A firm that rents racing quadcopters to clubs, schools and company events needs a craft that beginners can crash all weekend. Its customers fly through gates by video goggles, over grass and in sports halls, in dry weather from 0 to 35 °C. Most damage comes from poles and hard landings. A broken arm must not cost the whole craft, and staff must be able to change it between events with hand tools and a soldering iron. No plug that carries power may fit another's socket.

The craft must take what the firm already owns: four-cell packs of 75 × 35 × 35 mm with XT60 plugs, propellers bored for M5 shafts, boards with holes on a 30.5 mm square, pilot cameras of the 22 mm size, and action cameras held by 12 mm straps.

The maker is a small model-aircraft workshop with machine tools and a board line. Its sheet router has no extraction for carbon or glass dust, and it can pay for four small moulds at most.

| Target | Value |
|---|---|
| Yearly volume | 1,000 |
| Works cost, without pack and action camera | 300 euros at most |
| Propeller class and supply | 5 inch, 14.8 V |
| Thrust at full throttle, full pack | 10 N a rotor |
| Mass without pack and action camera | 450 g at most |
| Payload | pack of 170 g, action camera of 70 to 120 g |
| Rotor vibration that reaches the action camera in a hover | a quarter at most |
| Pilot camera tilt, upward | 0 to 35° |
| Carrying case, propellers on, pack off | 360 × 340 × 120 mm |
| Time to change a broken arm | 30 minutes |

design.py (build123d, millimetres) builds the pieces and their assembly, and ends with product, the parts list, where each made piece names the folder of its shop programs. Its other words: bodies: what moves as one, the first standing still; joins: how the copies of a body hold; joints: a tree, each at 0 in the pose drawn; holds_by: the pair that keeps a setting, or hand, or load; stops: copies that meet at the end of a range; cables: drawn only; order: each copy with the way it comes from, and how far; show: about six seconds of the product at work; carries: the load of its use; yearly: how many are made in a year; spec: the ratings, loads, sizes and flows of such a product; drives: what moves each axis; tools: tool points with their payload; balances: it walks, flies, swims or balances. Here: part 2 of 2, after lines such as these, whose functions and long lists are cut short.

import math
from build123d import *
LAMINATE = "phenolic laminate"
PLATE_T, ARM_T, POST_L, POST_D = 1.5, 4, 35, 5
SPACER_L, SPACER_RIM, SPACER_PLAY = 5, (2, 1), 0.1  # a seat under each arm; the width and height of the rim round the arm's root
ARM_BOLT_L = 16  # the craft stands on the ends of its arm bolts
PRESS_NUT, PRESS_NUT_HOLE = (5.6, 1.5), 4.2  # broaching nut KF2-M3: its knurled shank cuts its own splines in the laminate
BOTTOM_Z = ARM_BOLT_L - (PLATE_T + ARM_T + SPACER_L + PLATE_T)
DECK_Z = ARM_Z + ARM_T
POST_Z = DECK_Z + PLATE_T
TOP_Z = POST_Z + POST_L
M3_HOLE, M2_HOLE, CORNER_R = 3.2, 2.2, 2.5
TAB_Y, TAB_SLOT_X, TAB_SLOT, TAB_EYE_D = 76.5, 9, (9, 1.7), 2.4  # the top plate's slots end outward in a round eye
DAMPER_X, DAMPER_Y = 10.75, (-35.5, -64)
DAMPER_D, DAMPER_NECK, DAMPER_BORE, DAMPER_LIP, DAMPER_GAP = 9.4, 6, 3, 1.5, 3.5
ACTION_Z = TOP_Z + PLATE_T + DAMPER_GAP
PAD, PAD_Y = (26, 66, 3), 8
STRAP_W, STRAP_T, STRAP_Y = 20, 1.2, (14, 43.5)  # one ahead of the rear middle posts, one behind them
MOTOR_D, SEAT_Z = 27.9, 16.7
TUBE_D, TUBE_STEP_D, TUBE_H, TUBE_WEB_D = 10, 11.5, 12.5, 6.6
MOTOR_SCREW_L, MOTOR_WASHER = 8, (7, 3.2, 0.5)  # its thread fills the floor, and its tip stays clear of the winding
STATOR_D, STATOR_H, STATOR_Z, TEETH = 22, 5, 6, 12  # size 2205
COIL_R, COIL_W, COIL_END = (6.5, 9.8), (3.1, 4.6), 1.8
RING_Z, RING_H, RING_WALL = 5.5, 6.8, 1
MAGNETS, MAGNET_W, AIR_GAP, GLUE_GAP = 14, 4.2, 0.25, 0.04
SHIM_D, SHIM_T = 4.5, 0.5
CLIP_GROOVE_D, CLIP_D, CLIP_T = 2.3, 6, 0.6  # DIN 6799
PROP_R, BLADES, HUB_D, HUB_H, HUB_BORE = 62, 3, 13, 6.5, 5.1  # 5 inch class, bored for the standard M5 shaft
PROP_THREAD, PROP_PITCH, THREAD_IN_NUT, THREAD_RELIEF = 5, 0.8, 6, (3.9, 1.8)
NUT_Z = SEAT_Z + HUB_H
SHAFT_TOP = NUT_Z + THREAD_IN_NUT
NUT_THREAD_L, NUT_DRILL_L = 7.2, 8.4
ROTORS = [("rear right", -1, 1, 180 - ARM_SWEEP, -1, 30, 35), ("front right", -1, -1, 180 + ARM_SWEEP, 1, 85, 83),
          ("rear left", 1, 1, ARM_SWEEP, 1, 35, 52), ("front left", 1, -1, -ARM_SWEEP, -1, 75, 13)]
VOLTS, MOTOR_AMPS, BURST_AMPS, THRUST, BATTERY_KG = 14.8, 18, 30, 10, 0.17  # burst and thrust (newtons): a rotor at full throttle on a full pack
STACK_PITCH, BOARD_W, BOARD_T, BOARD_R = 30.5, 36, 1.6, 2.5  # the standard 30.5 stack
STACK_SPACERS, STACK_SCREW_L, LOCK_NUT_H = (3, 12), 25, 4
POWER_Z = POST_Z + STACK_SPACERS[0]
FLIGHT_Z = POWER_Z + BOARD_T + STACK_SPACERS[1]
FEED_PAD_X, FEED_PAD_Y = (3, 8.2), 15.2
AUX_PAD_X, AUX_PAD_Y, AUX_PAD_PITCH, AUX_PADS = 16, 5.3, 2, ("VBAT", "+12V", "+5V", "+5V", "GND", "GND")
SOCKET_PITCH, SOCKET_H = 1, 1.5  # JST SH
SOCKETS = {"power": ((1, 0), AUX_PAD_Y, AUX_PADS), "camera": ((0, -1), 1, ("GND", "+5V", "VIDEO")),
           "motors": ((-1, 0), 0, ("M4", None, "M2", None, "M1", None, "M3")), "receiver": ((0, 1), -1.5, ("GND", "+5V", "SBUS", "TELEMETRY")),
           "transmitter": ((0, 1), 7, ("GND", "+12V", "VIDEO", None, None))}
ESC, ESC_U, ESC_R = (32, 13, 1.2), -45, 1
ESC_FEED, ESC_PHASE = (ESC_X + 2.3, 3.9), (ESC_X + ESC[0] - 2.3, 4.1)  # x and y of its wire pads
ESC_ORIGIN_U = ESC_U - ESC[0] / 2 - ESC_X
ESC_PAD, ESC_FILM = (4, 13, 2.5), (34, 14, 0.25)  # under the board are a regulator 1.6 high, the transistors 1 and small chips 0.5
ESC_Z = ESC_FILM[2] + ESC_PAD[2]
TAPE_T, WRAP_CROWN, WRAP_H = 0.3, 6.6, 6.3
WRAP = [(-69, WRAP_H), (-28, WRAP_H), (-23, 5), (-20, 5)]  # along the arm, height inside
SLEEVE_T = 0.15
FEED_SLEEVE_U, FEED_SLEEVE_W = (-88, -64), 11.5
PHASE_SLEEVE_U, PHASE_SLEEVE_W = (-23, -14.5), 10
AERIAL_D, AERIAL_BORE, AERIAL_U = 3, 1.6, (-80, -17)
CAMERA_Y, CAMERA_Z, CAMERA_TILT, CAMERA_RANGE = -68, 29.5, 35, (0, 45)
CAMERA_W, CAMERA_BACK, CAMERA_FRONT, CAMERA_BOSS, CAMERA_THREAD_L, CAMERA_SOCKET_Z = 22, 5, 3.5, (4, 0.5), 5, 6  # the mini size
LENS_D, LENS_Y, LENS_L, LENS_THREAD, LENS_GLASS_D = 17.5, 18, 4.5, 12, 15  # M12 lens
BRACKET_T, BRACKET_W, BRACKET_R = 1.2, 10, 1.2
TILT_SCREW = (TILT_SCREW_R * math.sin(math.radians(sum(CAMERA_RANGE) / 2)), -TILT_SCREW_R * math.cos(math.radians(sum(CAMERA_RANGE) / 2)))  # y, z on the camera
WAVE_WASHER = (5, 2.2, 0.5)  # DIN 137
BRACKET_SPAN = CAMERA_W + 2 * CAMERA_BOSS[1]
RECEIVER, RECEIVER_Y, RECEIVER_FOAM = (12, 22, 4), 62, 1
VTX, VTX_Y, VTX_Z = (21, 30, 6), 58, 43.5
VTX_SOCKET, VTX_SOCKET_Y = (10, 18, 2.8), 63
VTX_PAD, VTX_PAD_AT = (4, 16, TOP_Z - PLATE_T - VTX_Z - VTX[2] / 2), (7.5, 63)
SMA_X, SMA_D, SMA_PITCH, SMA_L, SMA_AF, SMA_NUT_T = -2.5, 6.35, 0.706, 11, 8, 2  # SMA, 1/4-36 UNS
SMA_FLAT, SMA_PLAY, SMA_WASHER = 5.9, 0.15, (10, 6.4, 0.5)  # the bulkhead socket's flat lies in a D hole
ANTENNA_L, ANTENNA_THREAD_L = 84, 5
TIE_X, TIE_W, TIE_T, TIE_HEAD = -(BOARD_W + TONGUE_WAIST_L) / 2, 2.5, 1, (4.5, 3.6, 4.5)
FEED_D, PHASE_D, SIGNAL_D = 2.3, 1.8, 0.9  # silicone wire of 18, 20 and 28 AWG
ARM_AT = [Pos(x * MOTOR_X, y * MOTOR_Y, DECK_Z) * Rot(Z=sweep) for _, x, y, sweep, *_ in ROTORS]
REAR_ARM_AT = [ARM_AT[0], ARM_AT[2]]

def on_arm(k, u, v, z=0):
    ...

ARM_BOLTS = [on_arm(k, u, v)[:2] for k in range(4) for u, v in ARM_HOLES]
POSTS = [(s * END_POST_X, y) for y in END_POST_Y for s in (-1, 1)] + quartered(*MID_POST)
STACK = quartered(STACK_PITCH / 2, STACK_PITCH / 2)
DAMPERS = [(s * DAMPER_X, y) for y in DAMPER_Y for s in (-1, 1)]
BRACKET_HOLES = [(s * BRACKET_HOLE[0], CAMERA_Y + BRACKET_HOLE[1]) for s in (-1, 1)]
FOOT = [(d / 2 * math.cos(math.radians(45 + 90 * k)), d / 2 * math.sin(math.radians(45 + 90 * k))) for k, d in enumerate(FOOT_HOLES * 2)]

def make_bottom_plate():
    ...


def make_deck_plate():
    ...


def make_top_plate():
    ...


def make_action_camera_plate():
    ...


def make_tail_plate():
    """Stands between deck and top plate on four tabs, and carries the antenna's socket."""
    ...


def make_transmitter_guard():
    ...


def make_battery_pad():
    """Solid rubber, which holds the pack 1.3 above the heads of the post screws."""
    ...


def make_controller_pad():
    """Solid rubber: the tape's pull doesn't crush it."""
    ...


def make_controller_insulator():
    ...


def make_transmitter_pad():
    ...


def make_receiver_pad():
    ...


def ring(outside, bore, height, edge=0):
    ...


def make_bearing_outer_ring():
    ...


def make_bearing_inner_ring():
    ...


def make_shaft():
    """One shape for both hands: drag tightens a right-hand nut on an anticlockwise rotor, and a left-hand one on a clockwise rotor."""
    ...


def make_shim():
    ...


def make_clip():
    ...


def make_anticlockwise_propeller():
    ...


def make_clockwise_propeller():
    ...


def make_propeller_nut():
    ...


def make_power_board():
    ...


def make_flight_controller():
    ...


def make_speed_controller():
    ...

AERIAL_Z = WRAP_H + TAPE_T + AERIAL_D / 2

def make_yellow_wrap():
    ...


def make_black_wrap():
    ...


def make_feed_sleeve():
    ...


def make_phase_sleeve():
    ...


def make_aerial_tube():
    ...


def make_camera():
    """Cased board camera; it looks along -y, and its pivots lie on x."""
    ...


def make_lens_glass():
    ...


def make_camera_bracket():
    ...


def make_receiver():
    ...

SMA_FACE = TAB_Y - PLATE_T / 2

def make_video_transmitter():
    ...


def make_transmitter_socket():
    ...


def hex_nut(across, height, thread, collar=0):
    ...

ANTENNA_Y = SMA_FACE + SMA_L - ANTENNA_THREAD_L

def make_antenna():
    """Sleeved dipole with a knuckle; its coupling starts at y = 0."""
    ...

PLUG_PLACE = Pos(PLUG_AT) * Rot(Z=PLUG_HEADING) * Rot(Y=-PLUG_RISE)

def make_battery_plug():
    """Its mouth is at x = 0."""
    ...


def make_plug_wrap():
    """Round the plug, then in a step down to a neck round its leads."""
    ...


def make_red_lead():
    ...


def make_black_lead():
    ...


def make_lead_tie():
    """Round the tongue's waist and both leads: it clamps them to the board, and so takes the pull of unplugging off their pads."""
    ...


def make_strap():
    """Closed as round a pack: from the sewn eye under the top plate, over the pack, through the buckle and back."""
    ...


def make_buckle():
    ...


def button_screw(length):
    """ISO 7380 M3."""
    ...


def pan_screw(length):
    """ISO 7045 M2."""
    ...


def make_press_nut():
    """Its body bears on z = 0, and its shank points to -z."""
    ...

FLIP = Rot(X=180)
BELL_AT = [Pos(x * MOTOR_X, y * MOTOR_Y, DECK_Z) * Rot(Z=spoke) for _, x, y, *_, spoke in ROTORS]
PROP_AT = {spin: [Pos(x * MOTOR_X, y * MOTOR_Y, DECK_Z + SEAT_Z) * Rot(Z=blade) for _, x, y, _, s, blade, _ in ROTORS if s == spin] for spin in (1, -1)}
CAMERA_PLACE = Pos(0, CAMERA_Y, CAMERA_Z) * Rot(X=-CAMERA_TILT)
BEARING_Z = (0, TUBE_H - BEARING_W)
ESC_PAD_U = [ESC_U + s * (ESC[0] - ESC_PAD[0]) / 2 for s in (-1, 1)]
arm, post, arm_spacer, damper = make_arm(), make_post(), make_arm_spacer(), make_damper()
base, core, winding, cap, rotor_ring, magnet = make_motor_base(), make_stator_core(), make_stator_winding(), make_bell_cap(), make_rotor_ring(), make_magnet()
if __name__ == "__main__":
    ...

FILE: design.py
    outer_ring, inner_ring, shaft, shim, clip = make_bearing_outer_ring(), make_bearing_inner_ring(), make_shaft(), make_shim(), make_clip()
    anticlockwise, clockwise, nut = make_anticlockwise_propeller(), make_clockwise_propeller(), make_propeller_nut()
    controller, controller_pad, yellow_wrap, black_wrap, aerial_tube = make_speed_controller(), make_controller_pad(), make_yellow_wrap(), make_black_wrap(), make_aerial_tube()
    post_screw, motor_screw, arm_bolt, stack_screw = (button_screw(length) for length in (6, MOTOR_SCREW_L, ARM_BOLT_L, STACK_SCREW_L))
    bracket_screw, pivot_screw, wave_washer, insulator = pan_screw(5), pan_screw(6), ring(*WAVE_WASHER), make_controller_insulator()
    lock_nut, bracket_nut, motor_washer = hex_nut(5.5, 2.4, 3, LOCK_NUT_H - 2.4), hex_nut(4, 1.6, 2), ring(*MOTOR_WASHER)
    short_spacer, long_spacer, press_nut = hex_nut(5, STACK_SPACERS[0], 3), ring(5, M3_HOLE, STACK_SPACERS[1]), make_press_nut()
    feed_sleeve, phase_sleeve, transmitter_pad = make_feed_sleeve(), make_phase_sleeve(), make_transmitter_pad()
    strap, buckle = make_strap(), make_buckle()
    assembly = Compound(children=[
        Pos(Z=DECK_Z) * make_deck_plate(),  # Deck plate-1
        Pos(Z=BOTTOM_Z) * make_bottom_plate(),  # Bottom plate-1
        Pos(Z=TOP_Z) * make_top_plate(),  # Top plate-1
        Pos(Z=ACTION_Z) * make_action_camera_plate(),  # Action camera plate-1
        Pos(0, TAB_Y + PLATE_T / 2, POST_Z + POST_L / 2) * Rot(X=90) * make_tail_plate(),  # Tail plate-1
        Pos(Z=TOP_Z - PLATE_T) * make_transmitter_guard(),  # Transmitter guard-1
        *[at * Pos(Z=-ARM_T) * arm for at in ARM_AT],  # Arm
        *[at * Pos(Z=-ARM_T - SPACER_L) * arm_spacer for at in ARM_AT],  # Arm spacer
        *[Pos(x, y, POST_Z) * arm_bolt for x, y in ARM_BOLTS],  # Arm bolt
        *[Pos(x, y, BOTTOM_Z) * FLIP * press_nut for x, y in ARM_BOLTS],  # Press nut
        *[Pos(x, y, POST_Z) * post for x, y in POSTS],  # Post
        *[Pos(x, y, DECK_Z) * FLIP * post_screw for x, y in POSTS],  # Post screw
        *[Pos(x, y, TOP_Z + PLATE_T) * post_screw for x, y in POSTS],  # Post screw
        *[Pos(x, y, ACTION_Z - DAMPER_GAP / 2) * damper for x, y in DAMPERS],  # Damper
        *[at * base for at in ARM_AT],  # Motor base
        *[at * Pos(x, y, -ARM_T) * FLIP * motor_washer for at in ARM_AT for x, y in FOOT],  # Motor washer
        *[at * Pos(x, y, -ARM_T - MOTOR_WASHER[2]) * FLIP * motor_screw for at in ARM_AT for x, y in FOOT],  # Motor screw
        *[at * Pos(Z=z) * outer_ring for at in ARM_AT for z in BEARING_Z],  # Bearing outer ring
        *[at * Pos(Z=z) * inner_ring for at in ARM_AT for z in BEARING_Z],  # Bearing inner ring
        *[at * Pos(Z=STATOR_Z) * core for at in ARM_AT],  # Stator core
        *[at * Pos(Z=STATOR_Z) * winding for at in ARM_AT],  # Stator winding
        *[at * cap for at in BELL_AT],  # Bell cap
        *[at * Pos(Z=RING_Z) * rotor_ring for at in BELL_AT],  # Rotor ring
        *[at * Rot(Z=360 * k / MAGNETS) * Pos(Z=STATOR_Z) * magnet for at in BELL_AT for k in range(MAGNETS)],  # Magnet
        *[at * Pos(Z=-SEAT_Z) * shaft for at in PROP_AT[1]],  # Right-hand shaft
        *[at * Pos(Z=-SEAT_Z) * shaft for at in PROP_AT[-1]],  # Left-hand shaft
        *[at * Pos(Z=-SHIM_T) * shim for at in ARM_AT],  # Shim
        *[Pos(at.position) * Pos(Z=-SHIM_T - CLIP_T) * clip for at in ARM_AT],  # Shaft clip
        *[at * anticlockwise for at in PROP_AT[1]],  # Anticlockwise propeller
        *[at * clockwise for at in PROP_AT[-1]],  # Clockwise propeller
        *[at * Pos(Z=HUB_H) * nut for at in PROP_AT[1]],  # Red nut
        *[at * Pos(Z=HUB_H) * nut for at in PROP_AT[-1]],  # Black nut
        *[Pos(x, y, DECK_Z) * FLIP * stack_screw for x, y in STACK],  # Stack screw
        *[Pos(x, y, POST_Z) * short_spacer for x, y in STACK],  # Short spacer
        *[Pos(x, y, POWER_Z + BOARD_T) * long_spacer for x, y in STACK],  # Long spacer
        *[Pos(x, y, FLIGHT_Z + BOARD_T) * lock_nut for x, y in STACK],  # Stack nut
        Pos(Z=POWER_Z) * make_power_board(),  # Power board-1
        Pos(Z=FLIGHT_Z) * make_flight_controller(),  # Flight controller-1
        *[at * Pos(ESC_ORIGIN_U, 0, ESC_Z) * controller for at in ARM_AT],  # Speed controller
        *[at * Pos(u, 0, ESC_FILM[2]) * controller_pad for at in ARM_AT for u in ESC_PAD_U],  # Controller pad
        *[at * Pos(X=ESC_U) * insulator for at in ARM_AT],  # Controller insulator
        *[at * feed_sleeve for at in ARM_AT],  # Feed sleeve
        *[at * phase_sleeve for at in ARM_AT],  # Phase sleeve
        *[at * yellow_wrap for at in ARM_AT],  # Yellow wrap
        *[at * black_wrap for at in REAR_ARM_AT],  # Black wrap
        *[at * Pos(AERIAL_U[0], 0, AERIAL_Z) * Rot(Y=90) * aerial_tube for at in REAR_ARM_AT],  # Aerial tube
        Pos(0, RECEIVER_Y, POST_Z) * make_receiver_pad(),  # Receiver pad-1
        Pos(0, RECEIVER_Y, POST_Z + RECEIVER_FOAM) * make_receiver(),  # Receiver-1
        Pos(0, CAMERA_Y, POST_Z) * make_camera_bracket(),  # Camera bracket-1
        *[Pos(x, y, POST_Z + BRACKET_T) * bracket_screw for x, y in BRACKET_HOLES],  # Bracket screw
        *[Pos(x, y, DECK_Z) * FLIP * bracket_nut for x, y in BRACKET_HOLES],  # Bracket nut
        CAMERA_PLACE * make_camera(),  # Camera-1
        CAMERA_PLACE * Pos(Y=1.5 - LENS_Y) * Rot(X=90) * make_lens_glass(),  # Lens glass-1
        *[CAMERA_PLACE * Rot(Y=s * 90) * Pos(Z=BRACKET_SPAN / 2 + BRACKET_T) * wave_washer for s in (-1, 1)],  # Wave washer
        *[CAMERA_PLACE * Rot(Y=s * 90) * Pos(Z=BRACKET_SPAN / 2 + BRACKET_T + WAVE_WASHER[2]) * pivot_screw for s in (-1, 1)],  # Pivot screw
        *[CAMERA_PLACE * Pos(0, *TILT_SCREW) * Rot(Y=s * 90) * Pos(Z=BRACKET_SPAN / 2 + BRACKET_T) * bracket_screw for s in (-1, 1)],  # Tilt screw
        Pos(0, VTX_Y, VTX_Z) * make_video_transmitter(),  # Video transmitter-1
        Pos(0, VTX_SOCKET_Y, VTX_Z + VTX[2] / 2) * make_transmitter_socket(),  # Transmitter socket-1
        *[Pos(s * VTX_PAD_AT[0], VTX_PAD_AT[1], VTX_Z + VTX[2] / 2) * transmitter_pad for s in (-1, 1)],  # Transmitter pad
        Pos(SMA_X, SMA_FACE + PLATE_T, VTX_Z) * Rot(X=-90) * ring(*SMA_WASHER),  # Antenna washer-1
        Pos(SMA_X, SMA_FACE + PLATE_T + SMA_WASHER[2], VTX_Z) * Rot(X=-90) * hex_nut(SMA_AF, SMA_NUT_T, SMA_D),  # Antenna nut-1
        Pos(SMA_X, ANTENNA_Y, VTX_Z) * make_antenna(),  # Antenna-1
        PLUG_PLACE * make_battery_plug(),  # Battery plug-1
        PLUG_PLACE * make_plug_wrap(),  # Plug sleeve-1
        Pos() * make_red_lead(),  # Red lead-1
        Pos() * make_black_lead(),  # Black lead-1
        Pos(TIE_X, 0, POWER_Z) * make_lead_tie(),  # Lead tie-1
        Pos(0, PAD_Y, TOP_Z + PLATE_T) * make_battery_pad(),  # Battery pad-1
        *[Pos(Y=y) * strap for y in STRAP_Y],  # Strap
        *[Pos(Y=y) * buckle for y in STRAP_Y],  # Buckle
    ])


# ================================================================ product
def copies(name, count, first=1):
    return [f"{name}-{k}" for k in range(first, first + count)]


def put(names, way=None, travel=30, **more):
    return {"put": [names] if isinstance(names, str) else names, **({"from": way, "travel": travel} if way else {}), **more}


def handed(k, anticlockwise, clockwise):
    """The copy on rotor k of a piece that comes in two hands."""
    spin = ROTORS[k][4]
    return f"{anticlockwise if spin > 0 else clockwise}-{[r[4] for r in ROTORS[:k + 1]].count(spin)}"


ABOVE, BELOW = [0, 0, 1], [0, 0, -1]
NAMES = [f"{r[0]} rotor" for r in ROTORS]
SHAFTS = [handed(k, "Right-hand shaft", "Left-hand shaft") for k in range(4)]
PROPS = [handed(k, "Anticlockwise propeller", "Clockwise propeller") for k in range(4)]
NUTS = [handed(k, "Red nut", "Black nut") for k in range(4)]
MAGNET_SETS = [copies("Magnet", MAGNETS, 1 + k * MAGNETS) for k in range(4)]


def motor_steps(k):
    n, lower, upper = k + 1, 2 * k + 1, 2 * k + 2
    # Each bell is spun and balanced with a dab of epoxy inside its ring before it goes on its motor
    bell = [put(f"Bell cap-{n}"), put(SHAFTS[k], BELOW, 35), put(f"Rotor ring-{n}", BELOW), put(MAGNET_SETS[k], BELOW)]
    return [{"group": f"bell {n}", "steps": bell},
            {"group": f"motor {n}", "steps": [
                put(f"Motor base-{n}"),
                put([f"Bearing outer ring-{lower}", f"Bearing inner ring-{lower}"], BELOW, 10),
                put([f"Bearing outer ring-{upper}", f"Bearing inner ring-{upper}"], ABOVE, 10),
                put([f"Stator core-{n}", f"Stator winding-{n}"], ABOVE, 15),
                put(f"@bell {n}", ABOVE, 20), put(f"Shim-{n}", BELOW, 10), put(f"Shaft clip-{n}", [-1, 0, 0], 20)]}]


def thread(male, d, pitch, start, end):
    return {"male": male, "d": d, "pitch": pitch, "from": list(start), "to": list(end)}


def made(folder, material, finish, **more):
    return {"folder": folder, "material": material, "finish": finish, **more}


def bought(name, finish, material, grams, **more):
    return {"bought": name, "finish": finish, "material": material, "grams": grams, **more}


def feed_pad(k, pole):
    """The power board's pad for arm k, plus (1) or minus (-1), placed so that the pair lies flat all the way."""
    _, x, y, *_ = ROTORS[k]
    return x * FEED_PAD_X[pole * x * y < 0], y * FEED_PAD_Y


def socket_pin(name, pin, out=0):
    (a, b), middle, pins = SOCKETS[name]
    along, edge = middle + (pin - (len(pins) - 1) / 2) * SOCKET_PITCH, BOARD_W / 2 - 0.8 + out
    return (a * edge, along, FLIGHT_Z + BOARD_T + SOCKET_H) if a else (along, b * edge, FLIGHT_Z + BOARD_T + SOCKET_H)


def aux_pad(pin):
    return AUX_PAD_X, AUX_PAD_Y + (pin - (len(AUX_PADS) - 1) / 2) * AUX_PAD_PITCH


def wire(d, colour, *points, first_on="frame"):
    ways = [(Vector(points[min(k + 1, len(points) - 1)]) - Vector(points[max(k - 1, 0)])).normalized() for k in range(len(points))]
    return {"d": d, "finish": f"{colour} rubber", "through": [[first_on if k == 0 else "frame", list(p), list(way)] for k, (p, way) in enumerate(zip(points, ways))]}


def arm_wires(k):
    _, x, y, *_ = ROTORS[k]
    board, pad, wires = ESC_Z + ESC[2], POWER_Z + BOARD_T + FEED_D / 2, []
    feed_u, phase_u = ESC_ORIGIN_U + ESC_FEED[0], ESC_ORIGIN_U + ESC_PHASE[0]
    feed_z, phase_z = WRAP_H - SLEEVE_T - FEED_D / 2, WRAP[-1][1] - SLEEVE_T - PHASE_D / 2
    for pole in (1, -1):  # the front pairs are sleeved in black
        px, py = feed_pad(k, pole)
        wires.append(wire(FEED_D, "red" if pole > 0 and y > 0 else "black", (px, py, pad), (px, py + 5 * y, pad), (0.75 * px + 2 * x, 32 * y, POST_Z + 4),
                          *[on_arm(k, u, pole * v, z) for u, v, z in ((FEED_SLEEVE_U[0] - 4, 2, feed_z), (FEED_SLEEVE_U[0] + 4, 2.4, feed_z), (FEED_SLEEVE_U[1] - 2, ESC_FEED[1], feed_z),
                                                                      (feed_u, ESC_FEED[1], board + FEED_D / 2))]))
    pin = SOCKETS["motors"][2].index(f"M{k + 1}")
    wires.append(wire(SIGNAL_D, "black", socket_pin("motors", pin), socket_pin("motors", pin, 3),
                      (x - 23, 12 * y, POST_Z + 17), (-16.5, (22.5 - x) * y, POST_Z + 12), (4 * x - 2, 33 * y, POST_Z + 10),  # between the stack and the middle post
                      *[on_arm(k, u, 0, z) for u, z in ((FEED_SLEEVE_U[0] - 6, feed_z + 1), (FEED_SLEEVE_U[0], feed_z), (FEED_SLEEVE_U[0] + 6, feed_z), (FEED_SLEEVE_U[1] - 2, feed_z),
                                                        (feed_u, board + SIGNAL_D / 2))]))
    for phase in (-1, 0, 1):
        wires.append(wire(PHASE_D, "black", *[on_arm(k, u, phase * v, z) for u, v, z in (
            (phase_u, ESC_PHASE[1], board + PHASE_D / 2), (phase_u + 3, 3.9, board + PHASE_D / 2), (PHASE_SLEEVE_U[0], 3.2, phase_z), (PHASE_SLEEVE_U[1], 1.9, phase_z),
            (-COIL_R[1] + 0.5, 1.9, 4.2))]))
    return wires


def body_wires():
    wires, pad = [], POWER_Z + BOARD_T + SIGNAL_D / 2
    for pin, net in enumerate(AUX_PADS):
        (x, y), top = aux_pad(pin), socket_pin("power", pin)
        bend = (top[2] - pad) / 2
        loop = [(BOARD_W / 2 + 1 + 0.7 * bend * math.sin(math.pi * s), y + s * (top[1] - y), pad + bend - bend * math.cos(math.pi * s)) for s in (0, 0.25, 0.5, 0.75, 1)]
        wires.append(wire(SIGNAL_D, "black" if net == "GND" else "red", (x, y, pad), *loop, top))
    for pin, colour in enumerate(("black", "red", "yellow")):
        k = pin - 1
        back = [tuple((CAMERA_PLACE * Pos(k * 1.25, CAMERA_BACK + out, CAMERA_SOCKET_Z)).position) for out in (-2, 3)]
        wires.append(wire(SIGNAL_D, colour, *back, (k * 1.5, -51, 33), (1 + k * 2, -41, 44), (1 + k * 1.5, -30, 40),
                          socket_pin("camera", pin, 4), socket_pin("camera", pin), first_on="camera"))
        y, z = VTX_SOCKET_Y - VTX_SOCKET[1] / 2, VTX_Z + VTX[2] / 2 + VTX_SOCKET[2] / 2
        wires.append(wire(SIGNAL_D, colour, socket_pin("transmitter", pin), socket_pin("transmitter", pin, 4), (4 + k, 31, 42),
                          (k * 1.25, VTX_Y - VTX[1] / 2 - 1, z), (k * 1.25, y - 5, z), (k * 1.25, y, z)))
    for pin, colour in enumerate(("black", "red", "white", "green")):
        x, y, z = socket_pin("receiver", pin)[0], RECEIVER_Y - RECEIVER[1] / 2, POST_Z + RECEIVER_FOAM + RECEIVER[2] / 2
        wires.append(wire(SIGNAL_D, colour, socket_pin("receiver", pin), socket_pin("receiver", pin, 5), (x + 1, 35, 28), (x + 1.5, y - 4, z), (x + 1.5, y, z)))
    for k, side in ((0, -1), (2, 1)):  # the receiver's two aerials end open inside their tubes
        y, z = RECEIVER_Y - RECEIVER[1] / 2, POST_Z + RECEIVER_FOAM + RECEIVER[2] / 2
        wires.append(wire(SIGNAL_D, "black", (3.5 * side, y, z), (4.5 * side, y - 3.5, z + 1), (9 * side, y - 6, DECK_Z + AERIAL_Z),
                          *[on_arm(k, u, 0, AERIAL_Z) for u in (AERIAL_U[0] - 6, AERIAL_U[0], AERIAL_U[0] + 6, AERIAL_U[1] - 8, AERIAL_U[1] - 2)]))
    return wires


CARBON, RED, BLACK = "#2c2d2f plastic", "#b0202e anodised aluminium", "#1c1c20 anodised aluminium"
STATOR = "wound brushless motor stator 2205, 12 slots, 2300 rpm/V, 14.8 V 18 A"
BEARING = "ball bearing 693ZZ 3 x 8 x 4"
CAMERA = "FPV camera, 22 mm mini size, 600 lines, 5 V 0.5 W, with M12 lens"
TRANSMITTER = "video transmitter 5.8 GHz 200 mW, 12 V 2.4 W, with SMA socket"
PIGTAIL = "XT60 plug with 12 AWG silicone leads, 60 A, 120 A in bursts"
STRAP = "hook-and-loop battery strap 20 x 250 with steel buckle"
# The clockwise rotors' shafts and their black nuts have these threads left-handed
SHAFT_THREAD = [thread(True, PROP_THREAD, PROP_PITCH, (0, 0, SHAFT_TOP), (0, 0, NUT_Z - 0.6))]
NUT_THREAD = [thread(False, PROP_THREAD, PROP_PITCH, (0, 0, 0), (0, 0, NUT_THREAD_L))]

product = {
    "name": "FPV racing quadcopter",
    "yearly": 1000,
    "pieces": {
        "Deck plate": made("deck_plate", LAMINATE, CARBON),
        "Bottom plate": made("bottom_plate", LAMINATE, CARBON),
        "Top plate": made("top_plate", LAMINATE, CARBON),
        "Action camera plate": made("action_camera_plate", LAMINATE, CARBON),
        "Tail plate": made("tail_plate", LAMINATE, CARBON),
        "Transmitter guard": made("transmitter_guard", LAMINATE, CARBON),
        "Arm": made("arm", LAMINATE, CARBON),
        "Arm spacer": made("arm_spacer", LAMINATE, CARBON),
        "Post": made("post", "aluminium 6061-T6", RED),
        "Damper": made("damper", "silicone", "#d8403c rubber"),
        "Motor base": made("motor_base", "aluminium 7075-T6", RED),
        "Bell cap": made("bell_cap", "aluminium 7075-T6", RED),
        "Rotor ring": made("rotor_ring", "free-cutting steel 11SMnPb30", "blackened steel"),
        "Right-hand shaft": made("right_hand_shaft", "stainless steel 420", "stainless steel", threads=SHAFT_THREAD),
        "Left-hand shaft": made("left_hand_shaft", "stainless steel 420", "stainless steel", threads=SHAFT_THREAD),
        "Anticlockwise propeller": made("anticlockwise_propeller", "PA6-GF30", "#c244b8 plastic"),
        "Clockwise propeller": made("clockwise_propeller", "PA6-GF30", "#c244b8 plastic"),
        "Red nut": made("red_nut", "aluminium 6061-T6", "#8c1a2a anodised aluminium", threads=NUT_THREAD),
        "Black nut": made("black_nut", "aluminium 6061-T6", BLACK, threads=NUT_THREAD),
        "Power board": made("power_board", "FR4", "black plastic"),
        "Flight controller": made("flight_controller", "FR4", "black plastic"),
        "Speed controller": made("speed_controller", "FR4", "black plastic"),
        "Controller pad": made("controller_pad", "rubber EPDM", "black rubber"),
        "Controller insulator": made("controller_insulator", "PET", "black plastic"),
        "Receiver pad": made("receiver_pad", "foam", "black foam"),
        "Battery pad": made("battery_pad", "rubber EPDM", "#303030 rubber"),
        "Transmitter pad": made("transmitter_pad", "foam", "black foam"),
        "Aerial tube": made("aerial_tube", "PVC", "black plastic"),
        "Camera bracket": made("camera_bracket", "aluminium 5052-H32", BLACK),
        # Arm bolts and post, motor and bracket screws go in with medium threadlocker; the stack screws stand 1.3 out of their nylon-insert nuts.
        "Arm bolt": {"bought": f"ISO7380 M3x{ARM_BOLT_L}", "finish": "blackened steel"},
        "Post screw": {"bought": "ISO7380 M3x6", "finish": "blackened steel"},
        "Motor screw": {"bought": f"ISO7380 M3x{MOTOR_SCREW_L}", "finish": "blackened steel"},
        "Motor washer": {"bought": "ISO7089 M3", "finish": "blackened steel"},
        "Stack screw": {"bought": f"ISO7380 M3x{STACK_SCREW_L}", "finish": "blackened steel"},
        "Pivot screw": {"bought": "ISO7045 M2x6", "finish": "blackened steel"},
        "Tilt screw": {"bought": "ISO7045 M2x5", "finish": "blackened steel"},
        "Wave washer": {"bought": "DIN137 M2"},
        "Bracket screw": {"bought": "ISO7045 M2x5", "finish": "blackened steel"},
        "Bracket nut": {"bought": "ISO4032 M2"},
        "Shaft clip": {"bought": "DIN6799 2.3"},
        "Stack nut": {"bought": "ISO10511 M3"},
        "Press nut": bought("knurled broaching nut KF2-M3 for laminate", "zinc steel", "free-cutting steel 11SMnPb30", 0.28,
                            threads=[thread(False, 3, 0.5, (0, 0, 0.1 - PLATE_T), (0, 0, PRESS_NUT[1]))]),
        "Short spacer": bought("nylon hexagon spacer M3 x 3, tapped through", "black plastic", "PA6", 0.05, threads=[thread(False, 3, 0.5, (0, 0, 0), (0, 0, STACK_SPACERS[0]))]),
        "Long spacer": bought("nylon spacer 3.2 x 5 x 12", "black plastic", "PA6", 0.16),
        "Shim": bought("brass shim washer 3.1 x 4.5 x 0.5", "brass", "brass C260", 0.04),
        "Bearing outer ring": bought(BEARING, "steel", "bearing steel 100Cr6", 0.6),
        "Bearing inner ring": bought(BEARING, "steel", "bearing steel 100Cr6", 0.25),
        "Stator core": bought(STATOR, "#38503c paint", "electrical steel M270-35A", 6.2),
        "Stator winding": bought(STATOR, "copper", "copper", 4.8),
        "Magnet": bought("arc magnet N52, 4.2 x 5 x 1.7", "nickel", "neodymium", 0.27),
        "Yellow wrap": bought("PVC insulating tape 19 mm, yellow", "#e0bc28 plastic", "PVC", 1.2),
        "Black wrap": bought("PVC insulating tape 19 mm, black", "#262628 plastic", "PVC", 0.7),
        "Feed sleeve": bought("heat-shrink sleeve 10, 24 long", "#262628 plastic", "PVC", 0.13),
        "Phase sleeve": bought("heat-shrink sleeve 10, 8.5 long", "#262628 plastic", "PVC", 0.04),
        "Receiver": bought("radio receiver 2.4 GHz with telemetry, serial output, 5 V 0.2 W, two aerials", "black plastic", "FR4", 2.5),
        "Camera": bought(CAMERA, "black plastic", "ABS", 9, threads=[thread(False, 2, 0.4, (s * BRACKET_SPAN / 2, *at), (s * (BRACKET_SPAN / 2 - CAMERA_THREAD_L), *at))
                                                                     for s in (-1, 1) for at in ((0, 0), TILT_SCREW)]),

        "Lens glass": bought(CAMERA, "#15151c glass", "glass", 0.5),
        "Video transmitter": bought(TRANSMITTER, "#3a3428 plastic", "FR4", 6.5,
                                    threads=[thread(True, SMA_D, SMA_PITCH, (SMA_X, SMA_FACE - VTX_Y + SMA_L, 0), (SMA_X, SMA_FACE - VTX_Y, 0))]),
        "Transmitter socket": bought(TRANSMITTER, "#eeeadc plastic", "PA6", 0.5),
        "Antenna washer": bought("toothed lock washer for SMA, 6.4 x 10 x 0.5", "brass", "phosphor bronze", 0.2),
        "Antenna nut": bought("SMA panel nut 1/4-36", "brass", "brass C360", 0.4, threads=[thread(False, SMA_D, SMA_PITCH, (0, 0, 0), (0, 0, SMA_NUT_T))]),
        "Antenna": bought("dipole antenna 5.8 GHz with SMA plug", "#222224 plastic", "TPE", 7, threads=[thread(False, SMA_D, SMA_PITCH, (0, 0, 0), (0, ANTENNA_THREAD_L, 0))]),
        "Battery plug": bought(PIGTAIL, "#e6b84a plastic", "PA6", 3.5),
        "Plug sleeve": bought(PIGTAIL, "#262628 plastic", "PVC", 1.2),
        "Red lead": bought(PIGTAIL, "#c03028 rubber", "copper", 2.3),
        "Black lead": bought(PIGTAIL, "black rubber", "copper", 2.3),
        "Lead tie": bought("cable tie 2.5 x 100, cut off at its head", "black plastic", "PA6", 0.2),
        "Strap": bought(STRAP, "#b8d428 fabric", "fabric", 5),
        "Buckle": bought(STRAP, "nickel", "mild steel S235", 1.6),
    },
    "bodies": {
        "frame": ["Deck plate-1"],
        **{NAMES[k]: [f"Bell cap-{k + 1}", f"Rotor ring-{k + 1}", SHAFTS[k], PROPS[k], NUTS[k], f"Shim-{k + 1}", f"Shaft clip-{k + 1}",
                      *copies("Bearing inner ring", 2, 2 * k + 1), *MAGNET_SETS[k]] for k in range(4)},
        "camera": ["Camera-1", "Lens glass-1", *copies("Pivot screw", 2), *copies("Wave washer", 2), *copies("Tilt screw", 2)],
    },
    "joins": [
        *[join for k in range(4) for n in [k + 1] for join in (
            [f"Stator core-{n}", f"Motor base-{n}", "glue"], [SHAFTS[k], f"Bell cap-{n}", "press"], [f"Rotor ring-{n}", f"Bell cap-{n}", "glue"],
            *[[magnet, f"Rotor ring-{n}", "glue"] for magnet in MAGNET_SETS[k]],
            *[[outer, f"Motor base-{n}", "press"] for outer in copies("Bearing outer ring", 2, 2 * k + 1)],
            *[[inner, SHAFTS[k], "press"] for inner in copies("Bearing inner ring", 2, 2 * k + 1)],  # a push fit; their balls hold them endwise
            [f"Shaft clip-{n}", SHAFTS[k], "snap"],
            [f"Arm spacer-{n}", "Bottom plate-1", "glue"], *[[nut, "Bottom plate-1", "press"] for nut in copies("Press nut", 4, 4 * k + 1)],
            *[[pad, other, "glue"] for pad in copies("Controller pad", 2, 2 * k + 1) for other in (f"Controller insulator-{n}", f"Speed controller-{n}")],
            *[[f"{sleeve}-{n}", f"Yellow wrap-{n}", "glue"] for sleeve in ("Feed sleeve", "Phase sleeve")],
            [f"Controller insulator-{n}", f"Arm-{n}", "glue"], [f"Yellow wrap-{n}", f"Arm-{n}", "glue"],  # both stick by their own adhesive, as all pads and tapes do
            [f"Damper-{n}", "Top plate-1", "snap"], [f"Damper-{n}", "Action camera plate-1", "snap"])],  # soft lips buttoned through
        *[join for n, k in ((1, 1), (2, 3)) for join in ([f"Black wrap-{n}", f"Yellow wrap-{k}", "glue"], [f"Aerial tube-{n}", f"Black wrap-{n}", "glue"])],
        ["Receiver pad-1", "Deck plate-1", "glue"], ["Receiver-1", "Receiver pad-1", "glue"],
        ["Battery pad-1", "Top plate-1", "glue"], ["Transmitter guard-1", "Top plate-1", "glue"],
        *[[pad, other, "glue"] for pad in copies("Transmitter pad", 2) for other in ("Transmitter guard-1", "Video transmitter-1")],
        ["Red lead-1", "Power board-1", "solder"], ["Black lead-1", "Power board-1", "solder"],
        *[["Lead tie-1", other, "tie"] for other in ("Power board-1", "Red lead-1", "Black lead-1")],
        ["Lens glass-1", "Camera-1", "glue"],
        *[[strap, "Top plate-1", "glue"] for strap in copies("Strap", 2)],  # contact adhesive under the plate keeps their places; the loops bear the battery's pull
    ],
    "joints": [
        *[{"name": NAMES[k], "type": "hinge", "on": "frame", "moves": NAMES[k], "at": on_arm(k, 0, 0, TUBE_H / 2), "axis": ABOVE} for k in range(4)],
        {"name": "camera tilt", "type": "hinge", "on": "frame", "moves": "camera", "at": [0, CAMERA_Y, CAMERA_Z], "axis": [-1, 0, 0],
         "range": [tilt - CAMERA_TILT for tilt in CAMERA_RANGE], "holds_by": ["Wave washer-1", "Camera bracket-1"]},  # set by hand, then locked by the tilt screws
    ],
    "stops": [{"joint": "camera tilt", "at": tilt - CAMERA_TILT, "between": ["Tilt screw-1", "Camera bracket-1"]} for tilt in CAMERA_RANGE],
    # Direct drive: 2300 rpm/V is 4.15 mN m/A, so 18 A gives 0.075 N m and the 30 A burst 0.12; 34,000 rpm without a propeller on 14.8 V.
    "drives": [{"joint": NAMES[k], "by": [f"Stator core-{k + 1}", f"Rotor ring-{k + 1}"], "rated": 0.075, "peak": 0.12, "speed": 26000 * 6} for k in range(4)],
    "tools": [{"on": "Action camera plate-1", "at": [0, sum(DAMPER_Y) / 2, ACTION_Z + PLATE_T], "payload_kg": 0.12},
              {"on": "Battery pad-1", "at": [0, PAD_Y, TOP_Z + PLATE_T + PAD[2]], "payload_kg": BATTERY_KG}],
    "balances": True,
    # VBAT 14.8 V, 7 A in a hover, 120 A for the seconds of full throttle: four-cell pack (not fitted) > XT60 > power board, with 360 uF and a suppressor
    #   > an 18 AWG pair to each speed controller (20 A, 30 A in bursts; its gate driver has a 12 V regulator of its own) > three 20 AWG leads to its motor.
    # +5V, 1 A: step-down converter on the power board > flight controller (3.3 V regulator, processor, gyro, buzzer) > receiver and camera.
    # +12V, 0.5 A: step-down converter on the power board > flight controller's socket > video transmitter.
    # Signals: aerials > receiver > SBUS > flight controller > one wire to each speed controller; camera > VIDEO > transmitter > antenna.
    # No brakes or encoders: the controllers read the back-EMF. Disarming or a lost link stops the motors, and the plug isolates.
    # Such craft have no fuse. The flight controller measures the pack, sends its volts back to the pilot's radio (TELEMETRY > receiver), and sounds its buzzer before the cells run too low.
    # Power wires are soldered to their pads; signal wires end in keyed plugs, which are left undrawn
    "cables": [*[w for k in range(4) for w in arm_wires(k)], *body_wires()],
    "order": [
        *[step for k in range(4) for step in motor_steps(k)],
        {"group": "deck", "steps": [
            put("Deck plate-1"), put(copies("Post", 8), ABOVE), put(copies("Post screw", 8), BELOW, 10),
            put("Camera bracket-1", ABOVE), put(copies("Bracket screw", 2), ABOVE), put(copies("Bracket nut", 2), BELOW, 10),
            put(copies("Stack screw", 4), BELOW), put(copies("Short spacer", 4), ABOVE)]},
        {"group": "battery lead", "steps": [put(["Battery plug-1", "Plug sleeve-1", "Red lead-1", "Black lead-1"])]},
        {"group": "power", "steps": [put("Power board-1"), put("@battery lead", ABOVE, 40), put("Lead tie-1", in_place="tied")]},
        # The frame is stacked from above, with the arms' tips on a rest, and bolted with one driver.
        put("Bottom plate-1"), put(copies("Press nut", 16), BELOW, 5), put(copies("Arm spacer", 4), ABOVE), put(copies("Arm", 4), ABOVE),
        put("@deck", ABOVE), put(copies("Arm bolt", 16), ABOVE, 40), put("@power", ABOVE, 40),
        *[put(f"@motor {n}", ABOVE) for n in range(1, 5)], put(copies("Motor washer", 16), BELOW, 5), put(copies("Motor screw", 16), BELOW, 15),
        put(copies("Controller insulator", 4), ABOVE), put(copies("Controller pad", 8), ABOVE),
        # Each controller's wires are sleeved and soldered on while it is held clear of the arm; only then is it stuck on its pads.
        put(copies("Phase sleeve", 4), ABOVE), put(copies("Feed sleeve", 4), ABOVE, 40), put(copies("Speed controller", 4), ABOVE),
        put(copies("Yellow wrap", 4), in_place="wound"),  # the feed wires go to the power board while it still lies open
        put(copies("Long spacer", 4), ABOVE), put("Flight controller-1", ABOVE), put(copies("Stack nut", 4), ABOVE),
        put("Receiver pad-1", ABOVE, 40), put("Receiver-1", ABOVE, 40),
        put(copies("Aerial tube", 2), ABOVE, 40), put(copies("Black wrap", 2), in_place="wound"),
        put(["Camera-1", "Lens glass-1"], ABOVE, 40), *[put(f"{name}-{n}", [side, 0, 0], 10) for n, side in ((1, -1), (2, 1)) for name in ("Wave washer", "Pivot screw", "Tilt screw")],
        {"group": "transmitter", "steps": [put("Tail plate-1"), put(["Video transmitter-1", "Transmitter socket-1"], [0, -1, 0], 20),
                                           put("Antenna washer-1", [0, 1, 0], 15), put("Antenna nut-1", [0, 1, 0], 15)]},
        # The transmitter is taped under the top plate, and holds the tail plate square while its lower tabs enter the deck.
        {"group": "top", "steps": [put("Top plate-1"), put("Transmitter guard-1", BELOW, 10), put(copies("Transmitter pad", 2), BELOW, 10), put("@transmitter", BELOW, 15),
                                   put("Battery pad-1", ABOVE, 10), put(copies("Damper", 4), ABOVE, 15)]},
        put("@top", ABOVE, 40), put(copies("Post screw", 8, 9), ABOVE, 15), put("Antenna-1", [0, 1, 0], 20), put("Action camera plate-1", ABOVE, 15),
        # Top plate and straps get their contact adhesive on the bench, before the transmitter goes on. Each strap is threaded with paper over its coat; then the paper is drawn out and the strap pulled up against the plate.
        put(copies("Buckle", 2), ABOVE), put(copies("Strap", 2), in_place="threaded"),
        put(PROPS, ABOVE, 20), put(NUTS, ABOVE, 15),
    ],
    "show": [{"move": {"camera tilt": -CAMERA_TILT}, "seconds": 0.5}, {"move": {"camera tilt": -10}, "seconds": 0.7},
             *[{"move": {NAMES[k]: ROTORS[k][4] * 360 * turns[ROTORS[k][4] > 0] for k in range(4)}, "seconds": seconds, "steady": True}
               for turns, seconds in (((1, 1), 1.2), ((5, 5), 2), ((8, 10), 1.6))]],
    "spec": {"grams": 383, "volts": VOLTS,
             "loads": [{"on": PROPS[0], "newtons": THRUST, "way": ABOVE, "at": on_arm(0, 0, 0, NUT_Z)}]},  # each of the four like arms bears this
    # Full thrust pulls the loaded craft up at 6 g.
    "carries": [{"on": ["Battery pad-1"], "newtons": 10}, {"on": ["Action camera plate-1"], "newtons": 7}],
}
